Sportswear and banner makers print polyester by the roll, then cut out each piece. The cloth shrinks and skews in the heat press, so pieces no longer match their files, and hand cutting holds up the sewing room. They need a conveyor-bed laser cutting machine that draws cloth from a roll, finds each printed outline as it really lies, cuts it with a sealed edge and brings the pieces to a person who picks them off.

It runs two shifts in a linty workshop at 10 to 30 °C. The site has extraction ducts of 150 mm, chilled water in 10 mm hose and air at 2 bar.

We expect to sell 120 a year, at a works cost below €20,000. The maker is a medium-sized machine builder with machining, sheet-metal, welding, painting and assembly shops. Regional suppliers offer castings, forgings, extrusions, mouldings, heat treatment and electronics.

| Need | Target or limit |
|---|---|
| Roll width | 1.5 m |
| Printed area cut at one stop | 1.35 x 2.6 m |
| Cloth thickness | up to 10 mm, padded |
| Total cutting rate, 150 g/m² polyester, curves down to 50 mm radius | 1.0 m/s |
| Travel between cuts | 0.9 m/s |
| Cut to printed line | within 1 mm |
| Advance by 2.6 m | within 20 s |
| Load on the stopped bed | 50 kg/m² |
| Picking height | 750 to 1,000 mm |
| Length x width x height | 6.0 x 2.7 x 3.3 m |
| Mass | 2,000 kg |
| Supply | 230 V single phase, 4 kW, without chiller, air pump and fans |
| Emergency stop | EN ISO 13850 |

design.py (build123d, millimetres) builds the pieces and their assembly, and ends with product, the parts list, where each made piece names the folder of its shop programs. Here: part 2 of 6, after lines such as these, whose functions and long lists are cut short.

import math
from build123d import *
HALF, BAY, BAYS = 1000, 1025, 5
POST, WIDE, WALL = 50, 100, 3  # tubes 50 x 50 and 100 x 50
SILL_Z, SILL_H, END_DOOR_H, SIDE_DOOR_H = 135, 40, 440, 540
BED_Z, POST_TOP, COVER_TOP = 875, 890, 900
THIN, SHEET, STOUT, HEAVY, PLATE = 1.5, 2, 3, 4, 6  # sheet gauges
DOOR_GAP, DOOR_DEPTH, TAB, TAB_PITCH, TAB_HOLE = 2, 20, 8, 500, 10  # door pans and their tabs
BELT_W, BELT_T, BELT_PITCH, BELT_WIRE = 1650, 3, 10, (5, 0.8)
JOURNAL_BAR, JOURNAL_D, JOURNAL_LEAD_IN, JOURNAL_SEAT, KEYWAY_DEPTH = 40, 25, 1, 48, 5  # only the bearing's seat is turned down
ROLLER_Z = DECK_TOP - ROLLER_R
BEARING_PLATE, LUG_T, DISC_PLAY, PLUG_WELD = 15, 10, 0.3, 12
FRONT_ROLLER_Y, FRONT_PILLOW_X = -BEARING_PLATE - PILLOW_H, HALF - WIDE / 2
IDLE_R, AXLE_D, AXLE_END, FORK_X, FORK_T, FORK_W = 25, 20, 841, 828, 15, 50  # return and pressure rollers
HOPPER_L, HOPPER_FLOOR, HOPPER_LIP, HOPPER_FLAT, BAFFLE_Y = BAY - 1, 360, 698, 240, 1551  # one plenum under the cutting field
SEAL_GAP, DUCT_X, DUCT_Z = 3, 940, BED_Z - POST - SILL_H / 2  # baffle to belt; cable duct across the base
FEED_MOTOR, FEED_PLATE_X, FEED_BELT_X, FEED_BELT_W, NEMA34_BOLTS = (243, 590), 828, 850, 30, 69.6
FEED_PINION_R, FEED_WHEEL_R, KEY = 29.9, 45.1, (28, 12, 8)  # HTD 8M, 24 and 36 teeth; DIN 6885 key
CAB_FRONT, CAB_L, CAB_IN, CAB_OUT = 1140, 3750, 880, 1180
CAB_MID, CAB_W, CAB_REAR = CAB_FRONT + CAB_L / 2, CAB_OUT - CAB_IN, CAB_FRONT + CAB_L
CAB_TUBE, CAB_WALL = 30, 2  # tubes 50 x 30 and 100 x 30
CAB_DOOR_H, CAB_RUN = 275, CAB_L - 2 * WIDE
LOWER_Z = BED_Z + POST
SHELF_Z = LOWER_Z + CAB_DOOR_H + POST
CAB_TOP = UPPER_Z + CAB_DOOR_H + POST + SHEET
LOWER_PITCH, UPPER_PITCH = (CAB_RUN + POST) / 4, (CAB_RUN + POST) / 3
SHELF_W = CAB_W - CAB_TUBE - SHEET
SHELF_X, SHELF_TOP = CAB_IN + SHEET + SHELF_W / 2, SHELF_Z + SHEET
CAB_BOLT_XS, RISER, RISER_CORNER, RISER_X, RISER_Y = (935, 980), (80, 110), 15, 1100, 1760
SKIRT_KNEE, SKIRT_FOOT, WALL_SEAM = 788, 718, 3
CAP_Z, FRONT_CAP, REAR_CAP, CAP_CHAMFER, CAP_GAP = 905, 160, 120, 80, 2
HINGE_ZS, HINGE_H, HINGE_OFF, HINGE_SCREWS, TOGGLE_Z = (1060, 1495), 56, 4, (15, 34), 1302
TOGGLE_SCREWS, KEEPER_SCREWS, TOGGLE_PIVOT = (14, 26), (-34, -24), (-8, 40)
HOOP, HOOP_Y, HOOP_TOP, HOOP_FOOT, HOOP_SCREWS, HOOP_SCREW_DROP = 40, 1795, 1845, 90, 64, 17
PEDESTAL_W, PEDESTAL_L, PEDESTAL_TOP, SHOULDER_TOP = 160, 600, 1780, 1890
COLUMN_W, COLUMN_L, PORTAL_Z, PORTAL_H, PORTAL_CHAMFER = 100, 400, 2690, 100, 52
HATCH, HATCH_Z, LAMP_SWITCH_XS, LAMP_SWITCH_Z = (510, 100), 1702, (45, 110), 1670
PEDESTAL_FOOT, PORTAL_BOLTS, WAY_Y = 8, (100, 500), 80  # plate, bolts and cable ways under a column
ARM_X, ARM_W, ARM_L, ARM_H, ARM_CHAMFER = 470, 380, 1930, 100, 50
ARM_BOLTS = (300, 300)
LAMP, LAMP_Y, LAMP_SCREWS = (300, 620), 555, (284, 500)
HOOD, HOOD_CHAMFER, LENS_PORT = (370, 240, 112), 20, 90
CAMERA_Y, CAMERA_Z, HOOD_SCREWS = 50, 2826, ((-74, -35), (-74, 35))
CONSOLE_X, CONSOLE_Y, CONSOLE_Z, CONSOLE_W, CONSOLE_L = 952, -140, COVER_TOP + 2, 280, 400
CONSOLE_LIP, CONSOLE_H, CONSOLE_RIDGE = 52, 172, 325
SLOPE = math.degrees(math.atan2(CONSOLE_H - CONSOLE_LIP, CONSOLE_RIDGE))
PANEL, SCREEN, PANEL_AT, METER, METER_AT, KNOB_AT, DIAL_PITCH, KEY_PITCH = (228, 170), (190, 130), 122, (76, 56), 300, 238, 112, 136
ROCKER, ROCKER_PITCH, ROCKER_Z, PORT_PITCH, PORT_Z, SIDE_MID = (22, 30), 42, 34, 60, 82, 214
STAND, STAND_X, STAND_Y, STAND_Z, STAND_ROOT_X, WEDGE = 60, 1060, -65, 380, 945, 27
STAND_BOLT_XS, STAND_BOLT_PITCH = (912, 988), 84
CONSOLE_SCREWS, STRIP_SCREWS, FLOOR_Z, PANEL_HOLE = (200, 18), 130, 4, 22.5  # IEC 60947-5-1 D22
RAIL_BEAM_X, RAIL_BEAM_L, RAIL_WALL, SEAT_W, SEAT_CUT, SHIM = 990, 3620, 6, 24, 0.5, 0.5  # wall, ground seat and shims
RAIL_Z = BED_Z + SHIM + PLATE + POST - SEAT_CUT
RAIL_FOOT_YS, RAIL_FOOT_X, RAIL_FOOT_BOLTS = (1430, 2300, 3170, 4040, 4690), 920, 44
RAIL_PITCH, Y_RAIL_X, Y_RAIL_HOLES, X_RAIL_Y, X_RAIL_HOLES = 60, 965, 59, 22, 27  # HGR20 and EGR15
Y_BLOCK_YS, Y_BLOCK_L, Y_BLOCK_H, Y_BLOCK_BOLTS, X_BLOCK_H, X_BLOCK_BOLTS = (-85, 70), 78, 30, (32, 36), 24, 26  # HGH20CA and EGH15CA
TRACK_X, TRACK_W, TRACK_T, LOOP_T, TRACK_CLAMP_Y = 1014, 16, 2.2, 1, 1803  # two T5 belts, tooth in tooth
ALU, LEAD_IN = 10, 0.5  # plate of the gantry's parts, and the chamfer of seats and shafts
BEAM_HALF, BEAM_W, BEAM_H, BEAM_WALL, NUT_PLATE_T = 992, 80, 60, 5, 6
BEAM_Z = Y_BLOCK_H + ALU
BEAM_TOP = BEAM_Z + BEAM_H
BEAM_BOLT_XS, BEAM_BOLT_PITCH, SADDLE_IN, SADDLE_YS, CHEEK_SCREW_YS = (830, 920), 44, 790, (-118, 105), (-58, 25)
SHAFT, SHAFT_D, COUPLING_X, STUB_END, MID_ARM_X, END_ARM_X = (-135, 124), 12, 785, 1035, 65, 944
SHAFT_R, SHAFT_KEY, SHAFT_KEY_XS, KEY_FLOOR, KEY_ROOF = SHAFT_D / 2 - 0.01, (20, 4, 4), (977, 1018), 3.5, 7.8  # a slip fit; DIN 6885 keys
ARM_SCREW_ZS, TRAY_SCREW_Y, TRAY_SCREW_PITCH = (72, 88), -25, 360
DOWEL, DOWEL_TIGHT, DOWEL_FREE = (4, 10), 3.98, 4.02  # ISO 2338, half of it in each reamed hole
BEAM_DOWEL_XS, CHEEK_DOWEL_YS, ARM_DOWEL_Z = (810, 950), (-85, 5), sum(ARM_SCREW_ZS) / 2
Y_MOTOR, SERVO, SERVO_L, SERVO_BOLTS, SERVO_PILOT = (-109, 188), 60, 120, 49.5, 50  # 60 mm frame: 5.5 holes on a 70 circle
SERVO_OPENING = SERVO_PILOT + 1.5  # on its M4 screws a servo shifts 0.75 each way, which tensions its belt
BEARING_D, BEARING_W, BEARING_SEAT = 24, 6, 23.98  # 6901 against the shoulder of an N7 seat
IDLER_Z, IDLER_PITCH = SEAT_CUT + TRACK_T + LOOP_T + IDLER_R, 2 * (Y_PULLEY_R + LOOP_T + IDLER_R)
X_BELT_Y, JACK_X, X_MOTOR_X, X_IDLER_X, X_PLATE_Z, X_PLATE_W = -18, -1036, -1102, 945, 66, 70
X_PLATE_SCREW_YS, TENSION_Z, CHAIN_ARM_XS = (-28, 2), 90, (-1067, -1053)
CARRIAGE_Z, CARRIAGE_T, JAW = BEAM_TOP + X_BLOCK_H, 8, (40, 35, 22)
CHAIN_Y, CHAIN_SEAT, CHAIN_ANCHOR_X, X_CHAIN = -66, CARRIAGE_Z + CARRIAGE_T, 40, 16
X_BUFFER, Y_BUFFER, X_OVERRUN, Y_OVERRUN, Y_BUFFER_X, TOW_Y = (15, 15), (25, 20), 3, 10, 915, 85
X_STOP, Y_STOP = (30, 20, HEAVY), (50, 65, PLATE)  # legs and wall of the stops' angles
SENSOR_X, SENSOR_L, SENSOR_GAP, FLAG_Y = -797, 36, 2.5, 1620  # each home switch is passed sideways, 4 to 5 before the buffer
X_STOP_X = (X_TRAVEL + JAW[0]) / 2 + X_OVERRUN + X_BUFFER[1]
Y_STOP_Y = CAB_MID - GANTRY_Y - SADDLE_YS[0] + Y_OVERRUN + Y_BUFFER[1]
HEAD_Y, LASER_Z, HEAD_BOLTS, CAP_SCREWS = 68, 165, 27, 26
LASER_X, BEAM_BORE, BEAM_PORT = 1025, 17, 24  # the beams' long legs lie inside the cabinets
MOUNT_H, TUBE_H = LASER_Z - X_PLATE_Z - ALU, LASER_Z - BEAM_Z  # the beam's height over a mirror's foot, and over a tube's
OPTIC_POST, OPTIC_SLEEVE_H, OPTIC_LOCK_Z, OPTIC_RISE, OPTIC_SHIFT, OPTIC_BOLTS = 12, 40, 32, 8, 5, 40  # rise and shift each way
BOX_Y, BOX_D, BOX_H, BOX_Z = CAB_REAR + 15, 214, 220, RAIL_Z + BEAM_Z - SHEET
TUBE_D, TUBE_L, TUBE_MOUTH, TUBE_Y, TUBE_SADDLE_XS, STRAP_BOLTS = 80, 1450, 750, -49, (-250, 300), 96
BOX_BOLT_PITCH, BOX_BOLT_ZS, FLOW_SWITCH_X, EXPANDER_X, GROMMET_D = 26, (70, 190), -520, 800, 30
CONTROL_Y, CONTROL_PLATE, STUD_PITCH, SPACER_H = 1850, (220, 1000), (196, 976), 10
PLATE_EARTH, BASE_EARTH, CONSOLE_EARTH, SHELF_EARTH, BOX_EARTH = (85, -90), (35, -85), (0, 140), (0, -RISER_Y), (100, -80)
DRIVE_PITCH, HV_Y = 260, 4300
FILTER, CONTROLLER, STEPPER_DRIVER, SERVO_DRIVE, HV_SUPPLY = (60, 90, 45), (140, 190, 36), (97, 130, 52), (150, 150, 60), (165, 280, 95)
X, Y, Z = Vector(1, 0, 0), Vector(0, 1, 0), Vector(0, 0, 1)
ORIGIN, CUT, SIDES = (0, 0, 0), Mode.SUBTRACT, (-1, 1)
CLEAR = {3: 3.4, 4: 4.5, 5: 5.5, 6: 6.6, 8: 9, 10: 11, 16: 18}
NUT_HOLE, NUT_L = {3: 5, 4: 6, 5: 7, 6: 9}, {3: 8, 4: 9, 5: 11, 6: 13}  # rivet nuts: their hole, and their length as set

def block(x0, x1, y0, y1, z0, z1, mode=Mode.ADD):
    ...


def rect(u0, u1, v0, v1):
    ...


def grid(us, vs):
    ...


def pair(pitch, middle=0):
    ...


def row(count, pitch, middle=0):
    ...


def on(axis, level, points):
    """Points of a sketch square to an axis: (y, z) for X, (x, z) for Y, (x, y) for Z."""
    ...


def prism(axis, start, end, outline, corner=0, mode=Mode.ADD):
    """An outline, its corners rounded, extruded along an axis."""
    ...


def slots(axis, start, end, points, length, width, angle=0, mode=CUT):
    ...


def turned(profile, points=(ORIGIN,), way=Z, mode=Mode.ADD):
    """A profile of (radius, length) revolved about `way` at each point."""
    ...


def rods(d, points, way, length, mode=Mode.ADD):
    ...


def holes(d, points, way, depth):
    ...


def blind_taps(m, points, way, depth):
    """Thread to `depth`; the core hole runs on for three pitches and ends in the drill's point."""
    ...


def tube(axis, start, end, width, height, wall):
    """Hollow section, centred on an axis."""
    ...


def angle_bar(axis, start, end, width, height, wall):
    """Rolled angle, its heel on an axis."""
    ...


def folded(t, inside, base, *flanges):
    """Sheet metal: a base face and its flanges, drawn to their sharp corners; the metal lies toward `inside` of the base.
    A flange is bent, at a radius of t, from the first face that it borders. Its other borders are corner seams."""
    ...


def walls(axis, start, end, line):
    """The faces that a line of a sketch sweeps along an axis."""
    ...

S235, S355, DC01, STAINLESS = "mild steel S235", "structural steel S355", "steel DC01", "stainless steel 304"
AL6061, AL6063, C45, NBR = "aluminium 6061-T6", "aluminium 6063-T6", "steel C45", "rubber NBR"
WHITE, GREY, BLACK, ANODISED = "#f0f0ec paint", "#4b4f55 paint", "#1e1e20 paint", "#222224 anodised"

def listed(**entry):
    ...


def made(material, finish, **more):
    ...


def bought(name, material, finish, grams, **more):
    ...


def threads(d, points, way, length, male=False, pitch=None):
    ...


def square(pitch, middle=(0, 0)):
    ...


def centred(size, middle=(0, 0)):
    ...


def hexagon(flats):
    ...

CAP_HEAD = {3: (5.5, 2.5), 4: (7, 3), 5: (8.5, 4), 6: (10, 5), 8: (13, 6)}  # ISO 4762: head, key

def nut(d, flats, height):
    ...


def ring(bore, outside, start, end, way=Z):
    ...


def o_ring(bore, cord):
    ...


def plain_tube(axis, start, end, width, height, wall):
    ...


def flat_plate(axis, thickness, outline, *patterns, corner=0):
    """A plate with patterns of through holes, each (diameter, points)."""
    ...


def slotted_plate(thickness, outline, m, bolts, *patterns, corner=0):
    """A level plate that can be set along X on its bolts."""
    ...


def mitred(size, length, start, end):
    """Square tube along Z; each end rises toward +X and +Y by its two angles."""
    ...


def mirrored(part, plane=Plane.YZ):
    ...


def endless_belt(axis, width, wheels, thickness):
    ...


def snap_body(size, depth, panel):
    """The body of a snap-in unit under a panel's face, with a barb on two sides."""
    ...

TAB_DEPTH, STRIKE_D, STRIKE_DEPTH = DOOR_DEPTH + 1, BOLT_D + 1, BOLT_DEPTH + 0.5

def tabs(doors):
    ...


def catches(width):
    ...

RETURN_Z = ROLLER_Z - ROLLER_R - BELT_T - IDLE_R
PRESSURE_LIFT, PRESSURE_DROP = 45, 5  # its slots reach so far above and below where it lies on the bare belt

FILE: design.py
def pulley(r, width, bore, hub, screw, keyway=None):
    """Flanged timing pulley along Z, the belt from 0 to `width`, hub and set screw below it."""
    with BuildPart() as wheel:
        turned([(bore / 2, -12), (hub / 2, -12), (hub / 2, -2), (r + 3, -2), (r + 3, -0.5), (r, -0.5), (r, width + 0.5),
                (r + 3, width + 0.5), (r + 3, width + 2), (bore / 2, width + 2)])
        holes(screw, [(0, 0, -7)], -X, hub)
        if keyway:
            block(0, keyway[1], *pair(keyway[0]), -12, width + 2, CUT)
    return wheel.part


def hub_thread(bore, hub, screw):
    return threads(screw, [(-bore / 2, 0, -7)], -X, (hub - bore) / 2)


@bought("timing pulley HTD 8M 24 teeth, 30 wide, bore 20 keyed", "steel", "blackened steel", 720, threads=hub_thread(20, 40, 6))
def make_feed_pinion():
    return pulley(FEED_PINION_R, FEED_BELT_W, 20, 40, 6, (6, 12.8))


@bought("timing pulley HTD 8M 36 teeth, 30 wide, bore 40 keyed", "steel", "blackened steel", 1490, threads=hub_thread(JOURNAL_BAR, 60, 6))
def make_feed_wheel():
    return pulley(FEED_WHEEL_R, FEED_BELT_W, JOURNAL_BAR, 60, 6, (KEY[1], 23.3))


@bought("timing belt HTD 8M 984, 30 wide", "rubber CR", "black rubber", 170)
def make_feed_belt():
    return endless_belt("X", FEED_BELT_W, [(0, 0, FEED_WHEEL_R), (FEED_MOTOR[0] - FRONT_ROLLER_Y, FEED_MOTOR[1] - ROLLER_Z, FEED_PINION_R)], 2.6)


RETURN_ROLLER, PRESSURE_ROLLER = [f"{kind} conveyor roller 50 x 1650 with ball bearings, axle 20" for kind in ("galvanised", "rubber-covered")]


def roller_axle():
    with BuildPart() as axle:
        rods(AXLE_D, [X * -AXLE_END], X, 2 * AXLE_END)
        for side in SIDES:
            rods(34, [(side * (BELT_W / 2 - 6), 0, 0)], X * -side, 10)
    return axle.part


@bought(RETURN_ROLLER, "steel", "zinc steel", 4250)
def make_return_axle():
    return roller_axle()


@bought(PRESSURE_ROLLER, "steel", "zinc steel", 4250)
def make_pressure_axle():
    return roller_axle()


@bought(PRESSURE_ROLLER, "steel", "#b8434e plastic", 3100)
def make_pressure_roller():
    return make_return_roller()


@bought(RETURN_ROLLER, "steel", "zinc steel", 3100)
def make_return_roller():
    end = [(IDLE_R, 0), (11, 0), (11, 5.95), (17.03, 5.95), (17.03, 16.05), (11, 16.05), (11, 20), (IDLE_R - THIN, 20)]
    with BuildPart() as roller:
        turned([(r, side * (BELT_W / 2 - x)) for side in SIDES for r, x in end[::side]], way=X)
    return roller.part


def fork(thickness, below, reach, drop=0):
    with BuildPart() as plate:
        prism("X", 0, thickness, rect(*pair(FORK_W), -below, reach), 3)
        slots("X", 0, thickness, [(0, reach)], 2 * (reach + drop) + AXLE_D, AXLE_D + 0.6, 90)
    return plate.part


@made(S235, WHITE)
def make_axle_fork():
    return fork(FORK_T, RETURN_Z - HOPPER_LIP - SHEET, 20)


@made(S235, WHITE)
def make_fork_web():  # carries a fork, and shuts the plenum beside the belt
    return flat_plate("Y", HEAVY, rect(*pair(HALF - POST - SHEET - FORK_X - FORK_T), 0, BED_Z - POST - HOPPER_LIP))


@made(S235, WHITE)
def make_cable_duct():  # earthed steel between the cables and the belt's return run
    return plain_tube("X", *pair(2 * DUCT_X), WIDE, SILL_H, CAB_WALL)


@bought("ribbed edge bush for tube 100 x 40", "LDPE", "black plastic", 5)
def make_duct_bush():  # its ribs are drawn laid flat
    with BuildPart() as bush:
        tube("Z", 0, 2, WIDE, SILL_H, CAB_WALL + 1)
        tube("Z", -10, 0, WIDE - 2 * CAB_WALL, SILL_H - 2 * CAB_WALL, 1)
    return bush.part


@made(DC01, WHITE)
def make_pressure_guide():  # the roller's weight lies on the belt; whatever is drawn under it lifts it, and meets no stop
    return fork(STOUT, 55, PRESSURE_LIFT, PRESSURE_DROP)


# ---------------------------------------------------------------- Cabinets
LOWER_YS, UPPER_YS = row(4, LOWER_PITCH), row(3, UPPER_PITCH)
TIE_L = CAB_W - 2 * CAB_TUBE
PORTAL_HOLES = square(PORTAL_BOLTS, (PEDESTAL_W / 2, 0))
COLUMN_WAYS = grid([COLUMN_W / 2], pair(2 * WAY_Y))


def unit_holes(size, at=(0, 0)):
    return square((size[0] - 20, size[1] + 16), at)


def cabinet_sill(doors):
    with BuildPart() as sill:
        tube("Y", *pair(CAB_RUN), CAB_TUBE, POST, CAB_WALL)
        holes(TAB_HOLE, on("Z", POST / 2, grid([CAB_TUBE / 2 - TAB_DEPTH], tabs(doors))), -Z, CAB_WALL)
    return sill.part


def cabinet_lintel(doors, pitch):
    with BuildPart() as lintel:
        tube("Y", *pair(CAB_RUN), CAB_TUBE, POST, CAB_WALL)
        holes(STRIKE_D, [(CAB_TUBE / 2 - STRIKE_DEPTH, door + y, -POST / 2) for door in doors for y in catches(pitch - POST)], Z, CAB_WALL)
    return lintel.part


@made(S235, WHITE)
def make_lower_sill():
    return cabinet_sill(LOWER_YS)


@made(S235, WHITE)
def make_upper_sill():
    return cabinet_sill(UPPER_YS)


@made(S235, WHITE)
def make_lower_lintel():
    return cabinet_lintel(LOWER_YS, LOWER_PITCH)


@made(S235, WHITE)
def make_upper_lintel():
    return cabinet_lintel(UPPER_YS, UPPER_PITCH)


HINGE_SCREW_ZS = [z for hinge in HINGE_ZS for z in pair(HINGE_SCREWS[1], hinge)]


@made(S235, WHITE)
def make_hinge_post():
    with BuildPart() as post:
        tube("Z", 0, CAB_TOP - SHEET - BED_Z, CAB_TUBE, WIDE, CAB_WALL)
        holes(NUT_HOLE[4], [(CAB_TUBE / 2, HINGE_SCREWS[0] - (WIDE + CAP_GAP) / 2, z - BED_Z) for z in HINGE_SCREW_ZS], -X, CAB_WALL)
    return post.part


@made(S235, WHITE)
def make_opposite_hinge_post():
    return mirrored(make_hinge_post(), Plane.XZ)


@made(S235, WHITE)
def make_cabinet_mullion():
    return plain_tube("Z", 0, CAB_DOOR_H, CAB_TUBE, POST, CAB_WALL)


@made(S235, WHITE)
def make_front_inner_post():
    return plain_tube("Z", 0, SHELF_Z - BED_Z, CAB_TUBE, POST, CAB_WALL)


@made(S235, WHITE)
def make_rear_inner_post():  # carries the tube box
    with BuildPart() as post:
        add(make_front_inner_post())
        bolts = grid(pair(BOX_BOLT_PITCH), [BOX_Z + z - BED_Z for z in BOX_BOLT_ZS])
        holes(CLEAR[5], on("X", -CAB_TUBE / 2, bolts), X, CAB_WALL)
        holes(14, on("X", CAB_TUBE / 2, bolts), -X, CAB_WALL)  # for the nut and its socket
        holes(BEAM_PORT, [(-CAB_TUBE / 2, BOX_Y + TUBE_Y - CAB_REAR + POST / 2, RAIL_Z + LASER_Z - BED_Z)], X, CAB_TUBE)
    return post.part


@made(S235, WHITE)
def make_inner_rail():
    return plain_tube("Y", *pair(CAB_L - 2 * POST), CAB_TUBE, POST, CAB_WALL)


@made(S235, WHITE)
def make_shelf_tie():
    return plain_tube("X", *pair(TIE_L), POST, CAB_TUBE, CAB_WALL)


@made(S235, WHITE)
def make_cabinet_foot():
    return slotted_plate(PLATE, rect(0, TIE_L, *pair(POST)), 6, [(x - CAB_IN - CAB_TUBE, 0) for x in CAB_BOLT_XS])


BEAM_STOP_Z, MIRROR_SHELF_TOP = LOWER_Z + 15, RAIL_Z + LASER_Z - MOUNT_H
COVER_SWITCH_X, COVER_SWITCH_GAP = 940, 3
COVER_SWITCH_Y = REAR_CAP - SHEET - COVER_SWITCH_GAP - SENSOR_L / 2
DOOR_SWITCH = (CAB_OUT - THIN - COVER_SWITCH_GAP - SENSOR_L / 2, 65, LOWER_Z + 175)  # Y from the mullion's middle


@made(S235, WHITE)
def make_door_switch_plate():  # behind a mullion, for the switches of the lower doors on both sides of it
    return flat_plate("Z", PLATE, rect(-25, 0, *pair(160)),
                      (3, [(DOOR_SWITCH[0] - CAB_OUT + CAB_TUBE + x, side * DOOR_SWITCH[1] + y) for side in SIDES for x, y in SENSOR_SCREWS]), corner=4)


@made(S235, WHITE)
def make_beam_stop():  # walls the cabinet's front end off, and takes a beam that misses its mirror
    return flat_plate("Y", PLATE, rect(*pair(TIE_L), 0, SHELF_Z - CAB_TUBE - BEAM_STOP_Z))


@made(S235, WHITE)
def make_mirror_shelf():  # carries a first mirror between the rear posts, on which the tube box hangs too
    inner = CAB_IN + CAB_TUBE
    return flat_plate("Z", LUG_T, rect(0, TIE_L, -POST - 5, COVER_SWITCH_Y), (5, square((OPTIC_BOLTS, 2 * TUBE_Y), (LASER_X - inner, BOX_Y - CAB_REAR))),
                      (14, [(x - inner, -POST / 2) for x in CAB_BOLT_XS]),  # for the driver
                      (3, [(COVER_SWITCH_X - inner + x, COVER_SWITCH_Y + y) for y, x in SENSOR_SCREWS]), corner=4)


@made(S235, WHITE)
def make_roof_tie():
    return slotted_plate(PLATE, rect(SHEET, CAB_W - CAB_TUBE, *pair(POST)), 8, grid(pair(PORTAL_BOLTS[0], PEDESTAL_W / 2), [0]))


SHELF_UNITS = [(SERVO_DRIVE, (0, y)) for y in pair(DRIVE_PITCH)] + [(HV_SUPPLY, (0, HV_Y - CAB_MID))]


@made(DC01, WHITE)
def make_shelf():
    with BuildPart() as shelf:
        prism("Z", 0, SHEET, centred((SHELF_W, CAB_L)))
        for y in pair(2 * RISER_Y):
            prism("Z", 0, SHEET, centred(RISER, (RISER_X - SHELF_X, y)), RISER_CORNER, CUT)
        holes(NUT_HOLE[4], on("Z", 0, [p for unit in SHELF_UNITS for p in unit_holes(*unit)] + square(STUD_PITCH, (0, CONTROL_Y - CAB_MID)) + [SHELF_EARTH]), Z, SHEET)
    return shelf.part


@bought("rectangular grommet 80 x 110 for 2 mm sheet", "rubber EPDM", "black rubber", 14)
def make_riser_grommet():
    with BuildPart() as grommet:
        for grow, start, end, mode in ((4, -2, SHEET + 2, Mode.ADD), (5, 0, SHEET, CUT), (0, 0, SHEET, Mode.ADD), (-2, -2, SHEET + 2, CUT)):
            prism("Z", start, end, centred([size + 2 * grow for size in RISER]), RISER_CORNER + grow, mode)
    return grommet.part


@made(DC01, WHITE)
def make_bulkhead():
    return flat_plate("Y", SHEET, rect(0, SHELF_W, 0, CAB_TOP - SHEET - SHELF_TOP))


@made(DC01, WHITE)
def make_cabinet_wall():  # two to a cabinet; the roof is too long for the brake, so they are welded to it along the corner
    return flat_plate("X", SHEET, rect(WALL_SEAM / 2, CAB_L / 2, SHELF_Z - CAB_TOP, 0.4 - SHEET),
                      (CLEAR[5], grid(pair(HOOP_SCREWS, HOOP_Y), [-HOOP_SCREW_DROP])), (NUT_HOLE[3], [(CAB_L / 2 - y, TOGGLE_Z - CAB_TOP) for y in TOGGLE_SCREWS]))


@made(DC01, WHITE)
def make_cabinet_roof():
    return slotted_plate(SHEET, rect(SHEET, CAB_W, *pair(CAB_L)), 8, PORTAL_HOLES, (GROMMET_D, COLUMN_WAYS))


def end_cover(depth, bevel, inset=0):
    """X from the cabinet's inner face, Y from its end; hinged on the outer side. The rear ones are inset to swing clear of the tube box."""
    top = CAB_TOP - CAP_Z
    line = [(-CAP_GAP, 0), (-depth, 0), *([(-depth, top - bevel), (bevel - depth, top)] if bevel else [(-depth, top)]), (-CAP_GAP, top)]
    with BuildPart() as cover:
        floor, face, *roof = walls("X", inset, CAB_W, line)
        folded(SHEET, Y, face, floor, *roof, on("X", inset, line), on("X", CAB_W, line))
        holes(NUT_HOLE[4], [(CAB_W, -HINGE_SCREWS[0] - CAP_GAP / 2, z - CAP_Z) for z in HINGE_SCREW_ZS], -X, SHEET)
        holes(NUT_HOLE[3], on("X", inset, grid(KEEPER_SCREWS, [TOGGLE_Z - CAP_Z])), X, SHEET)
    return cover.part


@made(DC01, WHITE)
def make_right_front_cover():
    return end_cover(FRONT_CAP, CAP_CHAMFER)


@made(DC01, WHITE)
def make_left_front_cover():
    return mirrored(make_right_front_cover())


@made(DC01, WHITE)
def make_left_rear_cover():
    with BuildPart() as cover:
        add(end_cover(REAR_CAP, 0, CAP_GAP))
        holes(BEAM_PORT, [(CAP_GAP, CAB_REAR - BOX_Y + TUBE_Y, RAIL_Z + LASER_Z - CAP_Z)], X, SHEET)  # the rear tube fires through here
    return cover.part


@made(DC01, WHITE)
def make_right_rear_cover():
    return mirrored(end_cover(REAR_CAP, 0, CAP_GAP))


BUTT_HINGE = "stainless butt hinge 56 x 46"


def hinge_leaf(side):
    block(-HINGE_OFF, 2 - HINGE_OFF, side * 4.5, side * 23, *pair(HINGE_H))
    holes(CLEAR[4], on("X", -HINGE_OFF, grid([side * HINGE_SCREWS[0]], pair(HINGE_SCREWS[1]))), X, 2)


@bought(BUTT_HINGE, STAINLESS, "stainless steel", 32)
def make_fixed_hinge_leaf():
    with BuildPart() as leaf:
        hinge_leaf(1)
        for side in SIDES:
            rods(7.6, [Z * side * 12.1], Z * side, HINGE_H / 2 - 12.1)
            block(-HINGE_OFF, 2 - HINGE_OFF, 1, 5, side * 12.1, side * HINGE_H / 2)
        rods(4, [Z * -13], Z, 26)
    return leaf.part


@bought(BUTT_HINGE, STAINLESS, "stainless steel", 24)
def make_moving_hinge_leaf():
    with BuildPart() as leaf:
        hinge_leaf(-1)
        rods(7.6, [Z * -12], Z, 24)
        block(-HINGE_OFF, 2 - HINGE_OFF, -5, -1, -12, 12)
        holes(4.1, [Z * -12], Z, 24)
    return leaf.part


TOGGLE = "stainless hook latch 88 long, sprung"


@bought(TOGGLE, STAINLESS, "stainless steel", 18)
def make_toggle_base():
    with BuildPart() as base:
        block(-2, 0, 8, 45, -7, 7)
        block(-11, -2, 36, 44, -7, 7)
        rods(4, [(*TOGGLE_PIVOT, -11)], Z, 22)
        holes(CLEAR[3], on("X", 0, grid(TOGGLE_SCREWS, [0])), -X, 2)
    return base.part


@bought(TOGGLE, STAINLESS, "stainless steel", 24)
def make_toggle_lever():
    with BuildPart() as lever:
        prism("Z", -11, 11, [(-3, 44), (-12, 44), (-16, 38), (-16, -40), (-13, -40), (-5, 0), (-3, 30)])
        block(-14.5, 0, -41, 45, -7.1, 7.1, CUT)
        block(-15, -5, -19.5, -16.6, -8, 8)  # hook
        holes(4.1, [(*TOGGLE_PIVOT, -11)], Z, 22)
        slots("X", -16, -14, [(sum(TOGGLE_SCREWS) / 2, 0)], 21, 8)
    return lever.part


@bought("stainless latch keeper", STAINLESS, "stainless steel", 7)
def make_toggle_keeper():
    with BuildPart() as keeper:
        prism("Z", -6, 6, [(0, -39), (0, -13), (-10, -13), (-10, -16), (-2, -16), (-2, -39)])
        holes(CLEAR[3], on("X", 0, grid(KEEPER_SCREWS, [0])), -X, 2)
    return keeper.part


@made(DC01, WHITE)
def make_cover_strap():  # in a latch's place, so that a front cover opens only with a tool
    return flat_plate("X", SHEET, rect(-42, 34, -7, 7), (CLEAR[3], grid(KEEPER_SCREWS + TOGGLE_SCREWS, [0])), corner=3)


HOOP_BAR, HOOP_LEG = (2 * CAB_IN + HOOP, (-45, 0), (45, 0)), (HOOP_TOP - HOOP / 2 - CAB_TOP - SHEET, (0, 0), (45, 0))  # length and mitres


@made(S235, WHITE)
def make_hoop_bar():
    return mitred(HOOP, *HOOP_BAR)


@made(S235, WHITE)
def make_hoop_leg():
    return mitred(HOOP, *HOOP_LEG)


@made(DC01, WHITE)
def make_hoop_foot():
    with BuildPart() as foot:
        folded(SHEET, -Z, *walls("Y", *pair(HOOP_FOOT), [(HOOP + 12, SHEET), (-SHEET, SHEET), (-SHEET, -30)]))
        holes(CLEAR[5], on("X", 0, grid(pair(HOOP_SCREWS), [-HOOP_SCREW_DROP])), -X, SHEET)
    return foot.part


@listed(bought="ISO4032 M5")
def make_hoop_nut():
    return nut(5, 8, 4.7)


# ---------------------------------------------------------------- Portal: X from the cabinet's inner face
def three_sides(width, length):
    return [(SHEET, -length / 2), (width, -length / 2), (width, length / 2), (SHEET, length / 2)]


def upright(width, length, height):
    front, outer, back = walls("Z", 0, height, three_sides(width, length))
    folded(SHEET, -X, outer, front, back)


def canopy(axis, length, width, height, bevel, t):
    """A box open below, the ends of its top bevelled; `axis` lies along its width."""
    line = [(side * u, v) for side in SIDES for u, v in [(length / 2 - bevel, height), (length / 2, height - bevel), (length / 2, 0)][::side]]
    end, slope, top, *far = walls(axis, *pair(width), line)
    folded(t, -Z, top, slope, end, *far, *[on(axis, level, line) for level in pair(width)])


HATCH_SCREWS = grid(pair(HATCH[0] - 20), [0])


@made(DC01, WHITE)
def make_left_pedestal():
    with BuildPart() as pedestal:
        upright(PEDESTAL_W, PEDESTAL_L, PEDESTAL_TOP - THIN - CAB_TOP)
        prism("X", PEDESTAL_W - SHEET, PEDESTAL_W, centred((HATCH[0] - 44, HATCH[1] - 20), (0, HATCH_Z - CAB_TOP)), 6, CUT)
        holes(NUT_HOLE[4], [(PEDESTAL_W, y, HATCH_Z - CAB_TOP) for y, _ in HATCH_SCREWS], -X, SHEET)
    return pedestal.part


@made(DC01, WHITE)
def make_right_pedestal():
    with BuildPart() as pedestal:
        add(make_left_pedestal())
        for x in LAMP_SWITCH_XS:
            prism("Y", -PEDESTAL_L / 2, SHEET - PEDESTAL_L / 2, centred(ROCKER, (x, LAMP_SWITCH_Z - CAB_TOP)), mode=CUT)
    return pedestal.part


@made(DC01, GREY)
def make_pedestal_hatch():
    return flat_plate("X", THIN, centred(HATCH), (CLEAR[4], HATCH_SCREWS), corner=3)


@made(S235, WHITE)
def make_pedestal_foot():
    return flat_plate("Z", PEDESTAL_FOOT, rect(SHEET, PEDESTAL_W - SHEET, *pair(PEDESTAL_L - 2 * SHEET)),
                      (8, PORTAL_HOLES), (50, COLUMN_WAYS), corner=4)


@made(DC01, WHITE)
def make_pedestal_shoulder():
    low, high = on("Z", 0, three_sides(PEDESTAL_W, PEDESTAL_L)), on("Z", SHOULDER_TOP - PEDESTAL_TOP, three_sides(COLUMN_W, COLUMN_L))
    with BuildPart() as shoulder:
        front, outer, back = [[low[k], low[k + 1], high[k + 1], high[k]] for k in range(3)]
        folded(SHEET, -X, outer, front, back)
    return shoulder.part


@made(DC01, WHITE)
def make_column():
    with BuildPart() as column:
        upright(COLUMN_W, COLUMN_L, PORTAL_Z - SHOULDER_TOP)
    return column.part


@made(DC01, WHITE)
def make_column_cheek():
    edge = [(PEDESTAL_L / 2, CAB_TOP), (PEDESTAL_L / 2, PEDESTAL_TOP), (COLUMN_L / 2, SHOULDER_TOP), (COLUMN_L / 2, PORTAL_Z)]
    return flat_plate("X", SHEET, [(side * y, z - CAB_TOP) for side in SIDES for y, z in edge[::side]])


PORTAL_L, LOFT_WAYS = 2 * (CAB_IN + COLUMN_W), grid(pair(2 * ARM_X), [0]) + [(CAB_IN + x, y) for x, y in COLUMN_WAYS]


@made(DC01, WHITE)
def make_portal_floor():
    return flat_plate("Z", STOUT, centred((PORTAL_L - 2 * SHEET, COLUMN_L - 2 * SHEET)), (LENS_PORT, [(0, 0)]),
                      (NUT_HOLE[6], [p for x in pair(2 * ARM_X) for p in square(ARM_BOLTS, (x, 0))]), (GROMMET_D, LOFT_WAYS))


@made(DC01, WHITE)
def make_portal_beam():
    with BuildPart() as beam:
        canopy("Y", PORTAL_L, COLUMN_L, PORTAL_H, PORTAL_CHAMFER, SHEET)
        prism("Z", PORTAL_H - SHEET, PORTAL_H, centred((2 * CAMERA_Y - 10, 220)), 6, CUT)
    return beam.part


@made(DC01, WHITE)
def make_light_arm():
    with BuildPart() as arm:
        canopy("X", ARM_L, ARM_W, ARM_H, ARM_CHAMFER, SHEET)
        holes(CLEAR[6], on("Z", ARM_H, square(ARM_BOLTS)), -Z, SHEET)
        holes(40, [Z * ARM_H], -Z, SHEET)
    return arm.part


@made(DC01, WHITE)
def make_arm_soffit():
    with BuildPart() as soffit:
        prism("Z", 0, SHEET, centred((ARM_W - 2 * SHEET, ARM_L - 2 * SHEET)))
        for y in pair(2 * LAMP_Y):
            prism("Z", 0, SHEET, centred((LAMP[0] - 34, LAMP[1] - 34), (0, y)), 3, CUT)
            holes(NUT_HOLE[4], on("Z", 0, square(LAMP_SCREWS, (0, y))), Z, SHEET)
        holes(13, on("Z", 0, square(ARM_BOLTS)), Z, SHEET)  # for the driver
    return soffit.part


LED_PANEL = "LED panel light 300 x 620, 24 V 24 W"


@bought(LED_PANEL, "aluminium", "aluminium", 650)
def make_lamp_frame():
    with BuildPart() as frame:
        prism("Z", -6, 0, centred(LAMP))
        prism("Z", 0, 10, centred((LAMP[0] - 38, LAMP[1] - 38)))
        prism("Z", -6, 3, centred((LAMP[0] - 44, LAMP[1] - 44)), mode=CUT)
        holes(CLEAR[4], on("Z", 0, square(LAMP_SCREWS)), -Z, 6)
    return frame.part


@bought(LED_PANEL, "acrylic", "#fffdf2 plastic", 500)
def make_lamp_diffuser():
    return flat_plate("Z", 3, centred((LAMP[0] - 44, LAMP[1] - 44)))


@made(DC01, WHITE)
def make_camera_hood():
    with BuildPart() as hood:
        canopy("Y", *HOOD, HOOD_CHAMFER, THIN)
        holes(CLEAR[5], on("Z", HOOD[2], HOOD_SCREWS), -Z, THIN)
    return hood.part


@made(DC01, WHITE)
def make_camera_bracket():
    top = HOOD[2] - THIN
    with BuildPart() as bracket:
        web, head = walls("X", *pair(100), [(0, 0), (0, top), (40, top)])
        folded(STOUT, Y, web, head)
        holes(NUT_HOLE[5], [(y, -x - CAMERA_Y, top) for x, y in HOOD_SCREWS], -Z, STOUT)
        slots("Y", 0, STOUT, [(0, CAMERA_Z - PORTAL_Z - PORTAL_H)], 24, 6.8)
    return bracket.part


@bought("APS-C camera with 12 mm lens, USB powered 5 V 4 W", "PC", "black plastic", 680, threads=threads(6.35, [ORIGIN], -Y, 8, pitch=1.27))
def make_camera():  # about its 1/4-20 UNC socket
    with BuildPart() as camera:
        prism("Y", -2 * CAMERA_Y + 14, 0, rect(-65, 65, -32, 32), 12)
        prism("Z", -28, 30, [(-28, 14 - 2 * CAMERA_Y), (28, 14 - 2 * CAMERA_Y), (16, -2 * CAMERA_Y), (-16, -2 * CAMERA_Y)])
        turned([(0, 0), (31, 0), (31, 20), (35, 24), (35, 92), (28, 92), (26, 87), (0, 87)], [(0, -CAMERA_Y, -32)], -Z)
        holes(6.35, [ORIGIN], -Y, 8)
    return camera.part


@bought("camera screw 1/4-20 UNC x 9.5", "steel", "zinc steel", 6, threads=threads(6.35, [ORIGIN], -Z, 9.5, True, 1.27))
def make_camera_screw():
    with BuildPart() as screw:
        rods(6.35, [ORIGIN], -Z, 9.5)
        prism("Z", 0, 4, hexagon(11))
    return screw.part


# ---------------------------------------------------------------- Console: about the middle of its lower front edge
DESK = Pos(0, 0, CONSOLE_LIP) * Rot(SLOPE, 0, 0)
CROWN = Pos(0, (CONSOLE_RIDGE + CONSOLE_L) / 2, CONSOLE_H)
FLANK = Plane((CONSOLE_W / 2, SIDE_MID, 0), x_dir=Y, z_dir=X).location

PANEL_CUTOUT, METER_CUTOUT, PORT_CUTOUT = (PANEL[0] - 16, PANEL[1] - 16), (METER[0] - 6, METER[1] - 6), (18, 20)
ROCKER_AT, PORT_AT = grid(row(4, ROCKER_PITCH), [ROCKER_Z]), grid(row(3, PORT_PITCH), [PORT_Z])
PORT_SCREWS = [(x, z) for at, z in PORT_AT[:2] for x in pair(32, at)]
CORNER, MITRE = WEDGE / math.sqrt(2), 22.5
STAND_POST, STAND_WEDGE = (CONSOLE_Z + FLOOR_Z - STAND_Z - CORNER, (-MITRE, 0), (0, 0)), (WEDGE, (-MITRE, 0), (MITRE, 0))  # length and mitres
STAND_LINK, STAND_ROOT = (STAND_X - STAND_ROOT_X - 2 * CORNER, (-MITRE, 0), (0, MITRE)), (-STAND_Y - PLATE - CORNER, (0, 0), (MITRE, 0))


@made(DC01, WHITE)
def make_console():
    line = [(0, 0), (0, CONSOLE_LIP), (CONSOLE_RIDGE, CONSOLE_H), (CONSOLE_L, CONSOLE_H), (CONSOLE_L, 0)]
    with BuildPart() as console:
        front, desk, crown, back = walls("X", *pair(CONSOLE_W), line)
        folded(THIN, -Z, desk, front, crown, back, *[on("X", x, line) for x in pair(CONSOLE_W)])
        with BuildSketch(Plane(DESK)):
            Polygon(*centred(PANEL_CUTOUT, (0, PANEL_AT)), align=None)
            with Locations(*grid(pair(DIAL_PITCH), [METER_AT])):
                Rectangle(*METER_CUTOUT)
            with Locations(*grid(pair(DIAL_PITCH), [KNOB_AT])):
                Circle(10.5 / 2)
        with BuildSketch(Plane(CROWN)):
            with GridLocations(KEY_PITCH / 2, 0, 3, 1):
                Circle(PANEL_HOLE / 2)
        with BuildSketch(Plane(FLANK)):
            with Locations(*ROCKER_AT, PORT_AT[2]):
                Rectangle(*ROCKER)
            with Locations(*PORT_AT[:2]):
                Rectangle(*PORT_CUTOUT)
            with Locations(*PORT_SCREWS):
                Circle(CLEAR[3] / 2)
        extrude(amount=-THIN, mode=CUT)
        holes(CLEAR[4], on("Y", CONSOLE_L, grid(pair(CONSOLE_SCREWS[0]), CONSOLE_SCREWS[1:])), -Y, THIN)
        holes(CLEAR[4], on("X", -CONSOLE_W / 2, grid(pair(CONSOLE_SCREWS[0], CONSOLE_L / 2), CONSOLE_SCREWS[1:])), X, THIN)
    return console.part


@made(S235, WHITE)
def make_console_floor():
    x, y = CONSOLE_W / 2 - THIN, CONSOLE_L - THIN
    with BuildPart() as floor:
        folded(HEAVY, Z, on("Z", FLOOR_Z, rect(-x, x - 0.3, SHEET, y)), on("Y", y, rect(-x, x - 0.3, FLOOR_Z, 28)), on("X", -x, rect(SHEET, y, FLOOR_Z, 28)))
        holes(44, [(STAND_X - CONSOLE_X, STAND_Y - CONSOLE_Y, FLOOR_Z)], Z, HEAVY)
        holes(4, on("Y", y, grid(pair(CONSOLE_SCREWS[0]), CONSOLE_SCREWS[1:])), -Y, HEAVY)
        holes(4, on("X", -x, grid(pair(CONSOLE_SCREWS[0], CONSOLE_L / 2), CONSOLE_SCREWS[1:])), X, HEAVY)
        holes(4, on("Z", FLOOR_Z, grid(pair(STRIP_SCREWS), [CONSOLE_L / 2]) + [CONSOLE_EARTH]), Z, HEAVY)
    return floor.part


@bought("terminal strip, 24 ways, 250 V 10 A", "PA6", "#8b9096 plastic", 90)
def make_terminal_strip():
    with BuildPart() as strip:
        prism("Z", 0, 2, centred((STRIP_SCREWS + 14, 24)), 2)
        block(*pair(STRIP_SCREWS - 14), -12, 12, 2, 24)
        holes(CLEAR[4], on("Z", 0, grid(pair(STRIP_SCREWS), [0])), Z, 2)
    return strip.part


@made(S235, WHITE)
def make_stand_post():
    return mitred(STAND, *STAND_POST)


@made(S235, WHITE)
def make_stand_wedge():
    return mitred(STAND, *STAND_WEDGE)


@made(S235, WHITE)
def make_stand_link():
    return mitred(STAND, *STAND_LINK)


@made(S235, WHITE)
def make_stand_root():
    return mitred(STAND, *STAND_ROOT)


@made(S235, WHITE)
def make_stand_flange():
    bolts = grid([x - STAND_ROOT_X for x in STAND_BOLT_XS], pair(STAND_BOLT_PITCH))
    return flat_plate("Y", PLATE, centred((WIDE - 2, 106), (HALF - WIDE / 2 - STAND_ROOT_X, 0)), (CLEAR[6], bolts), (44, [(0, 0)]), corner=4)


@bought("7 inch touch panel of the laser controller, 24 V 6 W, snap-in", "ABS", "#2b2a28 plastic", 620)
def make_touch_panel():
    with BuildPart() as panel:
        prism("Z", 0, 8, centred(PANEL), 10)
        chamfer(panel.edges().group_by(Axis.Z)[-1], 2)
        snap_body(PANEL_CUTOUT, 28, THIN)
        prism("Z", 6, 8, centred(SCREEN), mode=CUT)
        prism("Z", 8, 10, centred((30, 12), (68, 73)), 3)
    return panel.part


@bought("7 inch touch panel of the laser controller, 24 V 6 W, snap-in", "glass", "#a39a8c plastic", 110)
def make_touch_glass():
    return flat_plate("Z", 1.5, centred((SCREEN[0] - 3, SCREEN[1] - 3)))


@bought("panel meter 0-50 mA for a laser supply's 0-5 V monitor output, snap-in", "ABS", "black plastic", 60)
def make_meter():
    with BuildPart() as meter:
        prism("Z", 0, 4, centred(METER), 2)
        snap_body(METER_CUTOUT, 30, THIN)
        prism("Z", 1, 4, centred((METER[0] - 14, METER[1] - 16)), mode=CUT)
    return meter.part


@bought("panel meter 0-50 mA for a laser supply's 0-5 V monitor output, snap-in", "acrylic", "#d8dce4 plastic", 5)
def make_meter_display():
    return flat_plate("Z", 2, centred((METER[0] - 14, METER[1] - 16)))


@bought("potentiometer 10k with dial and knob", "ABS", "black plastic", 35, threads=threads(10, [ORIGIN], -Z, 10, True, 0.75))
def make_power_knob():
    with BuildPart() as knob:
        turned([(0, -24), (4, -24), (4, -10), (5, -10), (5, 0), (21, 0), (21, 1.5), (14, 2), (13, 22), (11, 24), (0, 24)])
        with PolarLocations(14, 12):
            with Locations((0, 0, 15)):
                Cylinder(1.5, 20, mode=CUT)
    return knob.part


@bought("potentiometer 10k with dial and knob", "aluminium", "aluminium", 1)
def make_knob_cap():
    return ring(0, 20, 0, 1)


@listed(bought="ISO4035 M10x0.75")
def make_knob_nut():
    return nut(10, 16, 5)


BUSH = [(0, -42), (9.5, -42), (9.5, -14), (11, -14), (11, 0)]
BUSH_THREAD = threads(22, [ORIGIN], -Z, 14, True, 1)
KEY_BOW, KEY_EYE, KEY_EYE_Z, KEY_RING, KEY_RING_WIRE, RING_DROOP, SPARE_LEAN = 22, 6, 39, 22, 1.5, 20, 38


@bought("emergency stop button 22 mm, two NC contacts, 24 V 6 A", "PA6", "#e8c23a plastic", 50, threads=BUSH_THREAD)
def make_stop_body():
    with BuildPart() as body:
        turned([*BUSH, (17, 0), (17, 9), (14, 12), (0, 12)])
    return body.part


@bought("emergency stop button 22 mm, two NC contacts, 24 V 6 A", "PA6", "#e0302a plastic", 12)
def make_stop_mushroom():
    with BuildPart() as cap:
        turned([(0, 12), (15, 12), (20, 18), (20, 24), (17, 27), (0, 28)])
    return cap.part


def flat_key(eye_z, length):
    block(-4, 4, -1, 1, eye_z - length, eye_z)
    rods(KEY_BOW, [(0, -1, eye_z - 5)], Y, 2)
    holes(KEY_EYE, [(0, -1, eye_z)], Y, 2)


@bought("key switch 22 mm with key, 24 V 5 A", "zinc", "chrome", 70, threads=BUSH_THREAD)
def make_key_switch():
    with BuildPart() as switch:
        turned([*BUSH, (15, 0), (15, 10), (12, 14), (8, 14), (8, 17), (0, 17)])
        flat_key(KEY_EYE_Z, 22)
    return switch.part


@bought("split key ring 25", "spring steel", "chrome", 1)
def make_key_ring():
    return o_ring(KEY_RING, KEY_RING_WIRE)


@bought("spare key of the key switch", "nickel silver", "chrome", 7)
def make_spare_key():
    with BuildPart() as key:
        flat_key(0, 31)
    return key.part


@bought("panel nut M22 x 1", "PA6", "black plastic", 4, threads=threads(22, [ORIGIN], Z, 6, pitch=1))
def make_panel_nut():
    return nut(22, 27, 6)


def rocker(panel):
    with BuildPart() as switch:
        prism("Z", 0, 2, centred((ROCKER[0] + 6, ROCKER[1] + 6)), 1.5)
        snap_body(ROCKER, 26, panel)
        prism("X", -9, 9, [(-13, 2), (13, 2), (13, 8), (0, 4), (-13, 3)])
    return switch.part


@bought("lit rocker switch 22 x 30, 24 V 16 A, snap-in", "PA6", "#a3201c plastic", 14)
def make_red_rocker():
    return rocker(THIN)


@bought("rocker switch 22 x 30, 250 V 16 A, snap-in", "PA6", "black plastic", 14)
def make_lamp_switch():
    return rocker(SHEET)


@bought("USB stick socket 22 x 30, snap-in", "PA6", "black plastic", 12)
def make_stick_port():
    with BuildPart() as port:
        prism("Z", 0, 1.5, centred((ROCKER[0] + 3, ROCKER[1] + 3)), 1)
        snap_body(ROCKER, 26, THIN)
        block(-2.6, 2.6, -6.3, 6.3, -9, 2, CUT)  # USB A
    return port.part


@bought("panel data socket with two M3 ears", "PA6", "steel", 16, threads=threads(3, on("Z", -THIN, grid(pair(32), [0])), -Z, 6))
def make_data_port():
    with BuildPart() as port:
        slots("Z", -THIN - 6, -THIN, [(0, 0)], 42, 14, mode=Mode.ADD)
        prism("Z", -28, 0, centred((PORT_CUTOUT[0] - 1, PORT_CUTOUT[1] - 1)))
        block(-6, 6, -6, 6, -12, 0, CUT)
        holes(3, on("Z", -THIN, grid(pair(32), [0])), -Z, 6)
    return port.part


# ---------------------------------------------------------------- Rail beams
Y_RAIL_YS, X_RAIL_XS = row(Y_RAIL_HOLES, RAIL_PITCH), row(X_RAIL_HOLES, RAIL_PITCH)
TRACK_SCREW_XS, RAIL_FACE, Y_STOP_SCREWS = row(3, TRACK_W / 2 + CLEAR[4]), RAIL_BEAM_X - WIDE / 2, square((30, 24), (37, -POST / 2))
SEAT_XS, RAIL_FOOT = pair(SEAT_W, Y_RAIL_X - RAIL_BEAM_X), rect(-15, HALF - RAIL_FOOT_X, -42, 42)


@made(S235, BLACK)
def make_rail_beam():
    """Straightened within 0.3 after welding; then the rail's seat is ground flat. One rail is set to a straightedge, the other to it."""
    rail, track, seat_z = Y_RAIL_X - RAIL_BEAM_X, TRACK_X - RAIL_BEAM_X, POST / 2 - SEAT_CUT
    with BuildPart() as beam:
        tube("Y", *pair(RAIL_BEAM_L), WIDE, POST, RAIL_WALL)
        block(*SEAT_XS, *pair(RAIL_BEAM_L), seat_z, POST / 2, CUT)
        holes(5, on("Z", seat_z, grid([rail], Y_RAIL_YS)), -Z, RAIL_WALL)
        holes(4, on("Z", POST / 2, grid([track + x for x in TRACK_SCREW_XS], pair(2 * TRACK_CLAMP_Y))), -Z, RAIL_WALL)
        holes(5, [(-WIDE / 2, side * (Y_STOP_Y + y), z + seat_z) for side in SIDES for y, z in Y_STOP_SCREWS], X, RAIL_WALL)
        holes(4, on("X", -WIDE / 2, grid(pair(20, FLAG_Y), [-SEAT_CUT])), X, RAIL_WALL)
    return beam.part


@bought("ribbed tube plug 100 x 50", "LDPE", "black plastic", 22)
def make_tube_plug():  # its ribs, 2 wider than the bore, are drawn laid flat
    with BuildPart() as plug:
        prism("Z", 0, 3, centred((WIDE, POST)), RAIL_WALL)
        tube("Z", -10, 0, WIDE - 2 * RAIL_WALL, POST - 2 * RAIL_WALL, 2)
    return plug.part


@made(DC01, BLACK)
def make_home_flag():
    return flat_plate("X", STOUT, rect(-20, 20, -12, POST / 2 + Y_BLOCK_H - 2), (CLEAR[4], grid(pair(20), [0])), corner=2)


@made(S235, BLACK)
def make_rail_foot():
    """Its slots set the rails parallel."""
    return slotted_plate(PLATE, RAIL_FOOT, 6, grid([0], pair(RAIL_FOOT_BOLTS)), corner=4)


@made(DC01, "zinc steel")
def make_rail_shim():  # picked by thickness to bring both seats into one plane
    return flat_plate("Z", SHIM, RAIL_FOOT, (CLEAR[6], grid([0], pair(RAIL_FOOT_BOLTS))), corner=4)


@made(S235, BLACK)
def make_left_y_stop():
    with BuildPart() as stop:
        angle_bar("Z", 5 - POST, BEAM_Z + 10, *Y_STOP)
        holes(CLEAR[5], on("X", 0, Y_STOP_SCREWS), X, PLATE)
        holes(6, [(RAIL_FACE - Y_BUFFER_X, 0, BEAM_Z - ALU / 2)], Y, PLATE)
    return stop.part


@made(S235, BLACK)
def make_right_y_stop():
    return mirrored(make_left_y_stop(), Plane.XY)


def rail_section(width, height, play=0):
    half = [(width / 2, 0), (width / 2, 0.35 * height), (width / 2 - 2.5, 0.5 * height), (width / 2 - 2.5, 0.62 * height),
            (width / 2, 0.77 * height), (width / 2, height + play)]
    return [(side * (u + play), v) for side in SIDES for u, v in half[::side]]


def guide_rail(width, height, places, screw, floor):
    with BuildPart() as rail:
        prism("Y", places[0] - 20, places[-1] + 20, rail_section(width, height))
        head = CAP_HEAD[screw][0] / 2 + 0.4
        turned([(0, 0), (CLEAR[screw] / 2, 0), (CLEAR[screw] / 2, floor), (head, floor), (head, height), (0, height)], on("Z", 0, grid([0], places)), mode=CUT)
    return rail.part


def guide_block(rail, width, length, height, bolts, screw):
    with BuildPart() as runner:
        block(*pair(width), *pair(length - 20), 4.5, height)
        block(*pair(width - 2), *pair(length), 4.5, height - 1.5)  # end caps with wipers
        prism("Y", *pair(length), rail_section(*rail, 0.04), mode=CUT)
        holes(screw, on("Z", height, square(bolts)), -Z, 7)
    return runner.part


@bought("linear guide rail HGR20 x 3520", "bearing steel 100Cr6", "steel", 7780)
def make_y_rail():
    return guide_rail(20, 17.5, Y_RAIL_YS, 5, 9)


@bought("linear guide ball block HGH20CA", "bearing steel 100Cr6", "steel", 300, threads=threads(5, on("Z", Y_BLOCK_H, square(Y_BLOCK_BOLTS)), -Z, 7))
def make_y_block():
    return guide_block((20, 17.5), 44, Y_BLOCK_L, Y_BLOCK_H, Y_BLOCK_BOLTS, 5)


@bought("linear guide rail EGR15 x 1600", "bearing steel 100Cr6", "steel", 2000)
def make_x_rail():
    return guide_rail(15, 12.5, X_RAIL_XS, 4, 7.2)


@bought("linear guide ball block EGH15CA", "bearing steel 100Cr6", "steel", 150, threads=threads(4, on("Z", X_BLOCK_H, square(X_BLOCK_BOLTS)), -Z, 7))
def make_x_block():
    return guide_block((15, 12.5), 34, 57, X_BLOCK_H, X_BLOCK_BOLTS, 4)


def open_belt(thickness):
    """Each end is punched in place for the middle screw of its clamp."""
    return flat_plate("Z", thickness, centred((TRACK_W, RAIL_BEAM_L)), (CLEAR[4], grid([0], pair(2 * TRACK_CLAMP_Y))))


@bought("open timing belt T5, 16 wide, steel cord", "TPU", "black rubber", 130)
def make_y_track_belt():
    """Bonded teeth up on a bare lane of the rail beam. Teeth."""
    return open_belt(TRACK_T)


@bought("open timing belt T5, 16 wide, steel cord, 4120 long", "TPU", "black rubber", 130)
def make_y_drive_belt():
    """Lies teeth down in the track, clamped at both ends. At each gantry it rises in a bight, whose 150 N of tension draw the teeth
    ahead and the teeth behind against opposite flanks of the track: no play is left."""
    return open_belt(LOOP_T)


@made(S235, "zinc steel")
def make_track_clamp():
    return flat_plate("Z", HEAVY, centred((38, 14)), (CLEAR[4], grid(TRACK_SCREW_XS, [0])), corner=2)


def rubber_buffer(d, height, m, stud_length):
    with BuildPart() as buffer:
        rods(d, [ORIGIN], Z, height)
        rods(m, [ORIGIN], -Z, stud_length)
    return buffer.part


@bought("rubber buffer 25 x 20 with M6 stud", "rubber NR", "black rubber", 20, threads=threads(6, [ORIGIN], -Z, 10, male=True))
def make_y_buffer():
    return rubber_buffer(*Y_BUFFER, 6, 10)


@bought("rubber buffer 15 x 15 with M4 stud", "rubber NR", "black rubber", 6, threads=threads(4, [ORIGIN], -Z, 6, male=True))
def make_x_buffer():
    return rubber_buffer(*X_BUFFER, 4, 6)


# ---------------------------------------------------------------- Gantry: Y from the beam's middle toward the head
ARM_XS = (-END_ARM_X - ALU, MID_ARM_X, END_ARM_X)
BEAM_BOLTS = grid(BEAM_BOLT_XS, pair(BEAM_BOLT_PITCH))
BLOCK_BOLTS = [p for y in Y_BLOCK_YS for p in square(Y_BLOCK_BOLTS, (Y_RAIL_X, y))]
TRAY_SCREWS = grid(row(5, TRAY_SCREW_PITCH), [TRAY_SCREW_Y])
X_STOP_SCREWS, X_BUFFER_Z = grid((12, 23), [0]), 12
IDLERS = grid(pair(IDLER_PITCH, SHAFT[0]), [IDLER_Z])
SENSOR_SCREWS = grid([-13], pair(10.5))
X_SENSOR_Z, Y_SENSOR_X = CARRIAGE_Z - SENSOR_GAP - SENSOR_L / 2, RAIL_FACE - STOUT - SENSOR_GAP - SENSOR_L / 2
X_ANCHOR_SCREWS, STUB_START = grid([0], pair(28)), COUPLING_X + 1
STUB_KEYWAYS = [(-SHAFT_KEY[1], SHAFT_KEY_XS[0] + SHAFT_KEY[0] / 2 - STUB_START), pair(SHAFT_KEY[0], SHAFT_KEY_XS[1] - STUB_START)]


@made(AL6063, ANODISED)
def make_gantry_beam():
    top, wall, middle = BEAM_H / 2, BEAM_WALL, BEAM_Z + BEAM_H / 2
    arm_screws = [(x + ALU / 2, z - middle) for x, z in grid(ARM_XS, ARM_SCREW_ZS)]
    with BuildPart() as beam:
        tube("X", -BEAM_HALF, BEAM_HALF, BEAM_W, BEAM_H, wall)
        holes(4, on("Z", top, grid(X_RAIL_XS, [X_RAIL_Y]) + [(side * (X_STOP_X + x), X_BELT_Y) for side in SIDES for x, _ in X_STOP_SCREWS]), -Z, wall)
        holes(3, [(SENSOR_X + x, -BEAM_W / 2, X_SENSOR_Z + z - middle) for z, x in SENSOR_SCREWS], Y, wall)
        holes(14, [(X_IDLER_X, X_BELT_Y, top)], -Z, wall)  # the idler's stud has 6 of take-up
        holes(CLEAR[6], [(side * x, y, -top) for side in SIDES for x, y in BEAM_BOLTS], Z, wall)
        holes(4, on("Z", -top, TRAY_SCREWS), Z, wall)
        holes(CLEAR[4], on("Y", -BEAM_W / 2, arm_screws), Y, wall)
        holes(9, on("Y", BEAM_W / 2, arm_screws), -Y, wall)  # for the driver
        holes(DOWEL_TIGHT, [(side * x, 0, -top) for side in SIDES for x in BEAM_DOWEL_XS], Z, wall)
        holes(DOWEL_TIGHT, [(x + ALU / 2, -BEAM_W / 2, ARM_DOWEL_Z - middle) for x in ARM_XS], Y, wall)
    return beam.part


@listed(bought="ISO2338 4x10")
def make_dowel():
    return ring(0, DOWEL[0], 0, DOWEL[1])


def dowel_sockets(points, way):
    r, depth = DOWEL_FREE / 2, DOWEL[1] / 2 + 2
    turned([(0, 0), (r, 0), (r, depth), (0, depth + 0.6 * r)], points, way, CUT)


@made(S235, "zinc steel")
def make_nut_plate():  # inside the beam
    return flat_plate("Z", NUT_PLATE_T, rect(BEAM_BOLT_XS[0] - 12, BEAM_BOLT_XS[1] + 12, *pair(BEAM_W - 2 * BEAM_WALL - 1)), (6, BEAM_BOLTS), corner=4)


@made(S235, BLACK)
def make_x_stop():  # between the runs of the belt
    with BuildPart() as stop:
        angle_bar("Y", *pair(25), *X_STOP)
        holes(CLEAR[4], on("Z", 0, X_STOP_SCREWS), Z, HEAVY)
        holes(4, [Z * X_BUFFER_Z], X, HEAVY)
    return stop.part


TRAY_SECTION = [(-92, -2), (-15, -2), (-15, 0), (-90, 0), (-90, 26), (-92, 26)]


@made(AL6063, ANODISED)
def make_chain_tray():
    with BuildPart() as tray_:
        prism("X", *pair(2 * SADDLE_IN - 10), TRAY_SECTION)
        holes(CLEAR[4], on("Z", 0, TRAY_SCREWS), -Z, 2)
        holes(NUT_HOLE[3], [(CHAIN_ANCHOR_X, CHAIN_Y + y, 0) for _, y in X_ANCHOR_SCREWS], -Z, 2)
    return tray_.part


@made(AL6061, ANODISED)
def make_saddle():
    """X from the beam's end, Z from its own middle; turned over, it serves the other end."""
    inner, (front, back) = SADDLE_IN - BEAM_HALF, SADDLE_YS
    top = lambda points: [(x - BEAM_HALF, y, ALU / 2) for x, y in points]
    with BuildPart() as saddle:
        prism("Z", *pair(ALU), [(0, front), (0, back), (inner, back), (inner, -BEAM_W / 2), (-90, front)], 4)
        holes(CLEAR[5], top(BLOCK_BOLTS), -Z, ALU)
        holes(CLEAR[6], top(BEAM_BOLTS), -Z, ALU)
        holes(DOWEL_FREE, top(grid(BEAM_DOWEL_XS, [0])), -Z, ALU)
        dowel_sockets(on("X", 0, grid(CHEEK_DOWEL_YS, [0])), -X)
        holes(3, top([(Y_SENSOR_X + x, y) for x, y in SENSOR_SCREWS]), -Z, ALU)
        blind_taps(5, on("X", 0, grid(CHEEK_SCREW_YS, [0])), -X, 12)
        blind_taps(6, [(Y_BUFFER_X - BEAM_HALF, back, 0)], -Y, 12)
    return saddle.part


def seat(d, points, way, depth):
    turned([(0, 0), (d / 2 + LEAD_IN, 0), (d / 2, LEAD_IN), (d / 2, depth), (0, depth)], points, way, CUT)


def bearing_seat():
    seat(BEARING_SEAT, on("X", ALU, [SHAFT]), -X, BEARING_W)
    holes(20, on("X", 0, [SHAFT]), X, ALU)


@made(AL6061, ANODISED)
def make_gantry_cheek():
    y, z = SHAFT
    with BuildPart() as cheek:
        prism("X", 0, ALU, [(y - 48, 9), (42, 9), (42, BEAM_TOP), (y + 62, BEAM_TOP), (y + 16, z + 22), (y - 22, z + 22), (y - 48, 40)], 8)
        bearing_seat()
        holes(11, on("X", 0, IDLERS[:1]), X, ALU)  # this idler shifts 1.5 each way to tension the bight
        holes(8, on("X", 0, IDLERS[1:]), X, ALU)
        holes(CLEAR[5], on("X", 0, grid(CHEEK_SCREW_YS, [BEAM_Z - ALU / 2]) + grid(X_PLATE_SCREW_YS, [X_PLATE_Z + ALU / 2])), X, ALU)
        holes(CLEAR[4], [(0, X_BELT_Y, TENSION_Z)], X, ALU)
        holes(DOWEL_TIGHT, on("X", 0, grid(CHEEK_DOWEL_YS, [BEAM_Z - ALU / 2])), X, ALU)
    return cheek.part


def shaft_arm(head):
    y, z = SHAFT
    prism("X", 0, ALU, [(y - 20, z - 14), (y + 50, 64), (-BEAM_W / 2, 64), (-BEAM_W / 2, 97), *head], 5)
    bearing_seat()
    blind_taps(4, [(ALU / 2, -BEAM_W / 2, level) for level in ARM_SCREW_ZS], -Y, 11)
    dowel_sockets([(ALU / 2, -BEAM_W / 2, ARM_DOWEL_Z)], -Y)


@made(AL6061, ANODISED)
def make_bearing_arm():
    y, z = SHAFT
    with BuildPart() as arm:
        shaft_arm([(y + 55, 97), (y + 12, z + 20), (y - 20, z + 20)])
    return arm.part


@made(AL6061, ANODISED)
def make_y_motor_arm():
    (y, z), half = Y_MOTOR, SERVO / 2 + 4
    with BuildPart() as arm:
        shaft_arm([(y + half, 125), (y + half, z + half), (y - half, z + half), (SHAFT[0] - 20, SHAFT[1] + 14)])
        holes(SERVO_OPENING, on("X", 0, [Y_MOTOR]), X, ALU)
        holes(4, on("X", 0, square(SERVO_BOLTS, Y_MOTOR)), X, ALU)
    return arm.part


BEARING = "sealed ball bearing 6901-2RS, 12 x 24 x 6"


@bought(BEARING, "bearing steel 100Cr6", "steel", 7)
def make_bearing_outer_ring():
    return ring(15.9, BEARING_D, 0, BEARING_W)


@bought(BEARING, "bearing steel 100Cr6", "steel", 4)
def make_bearing_inner_ring():
    return ring(SHAFT_D, 15.8, 0, BEARING_W)


def ground_shaft(length):
    with BuildPart() as shaft:
        rods(2 * SHAFT_R, [ORIGIN], X, length)
        chamfer(shaft.edges().filter_by(GeomType.CIRCLE), LEAD_IN)
    return shaft.part
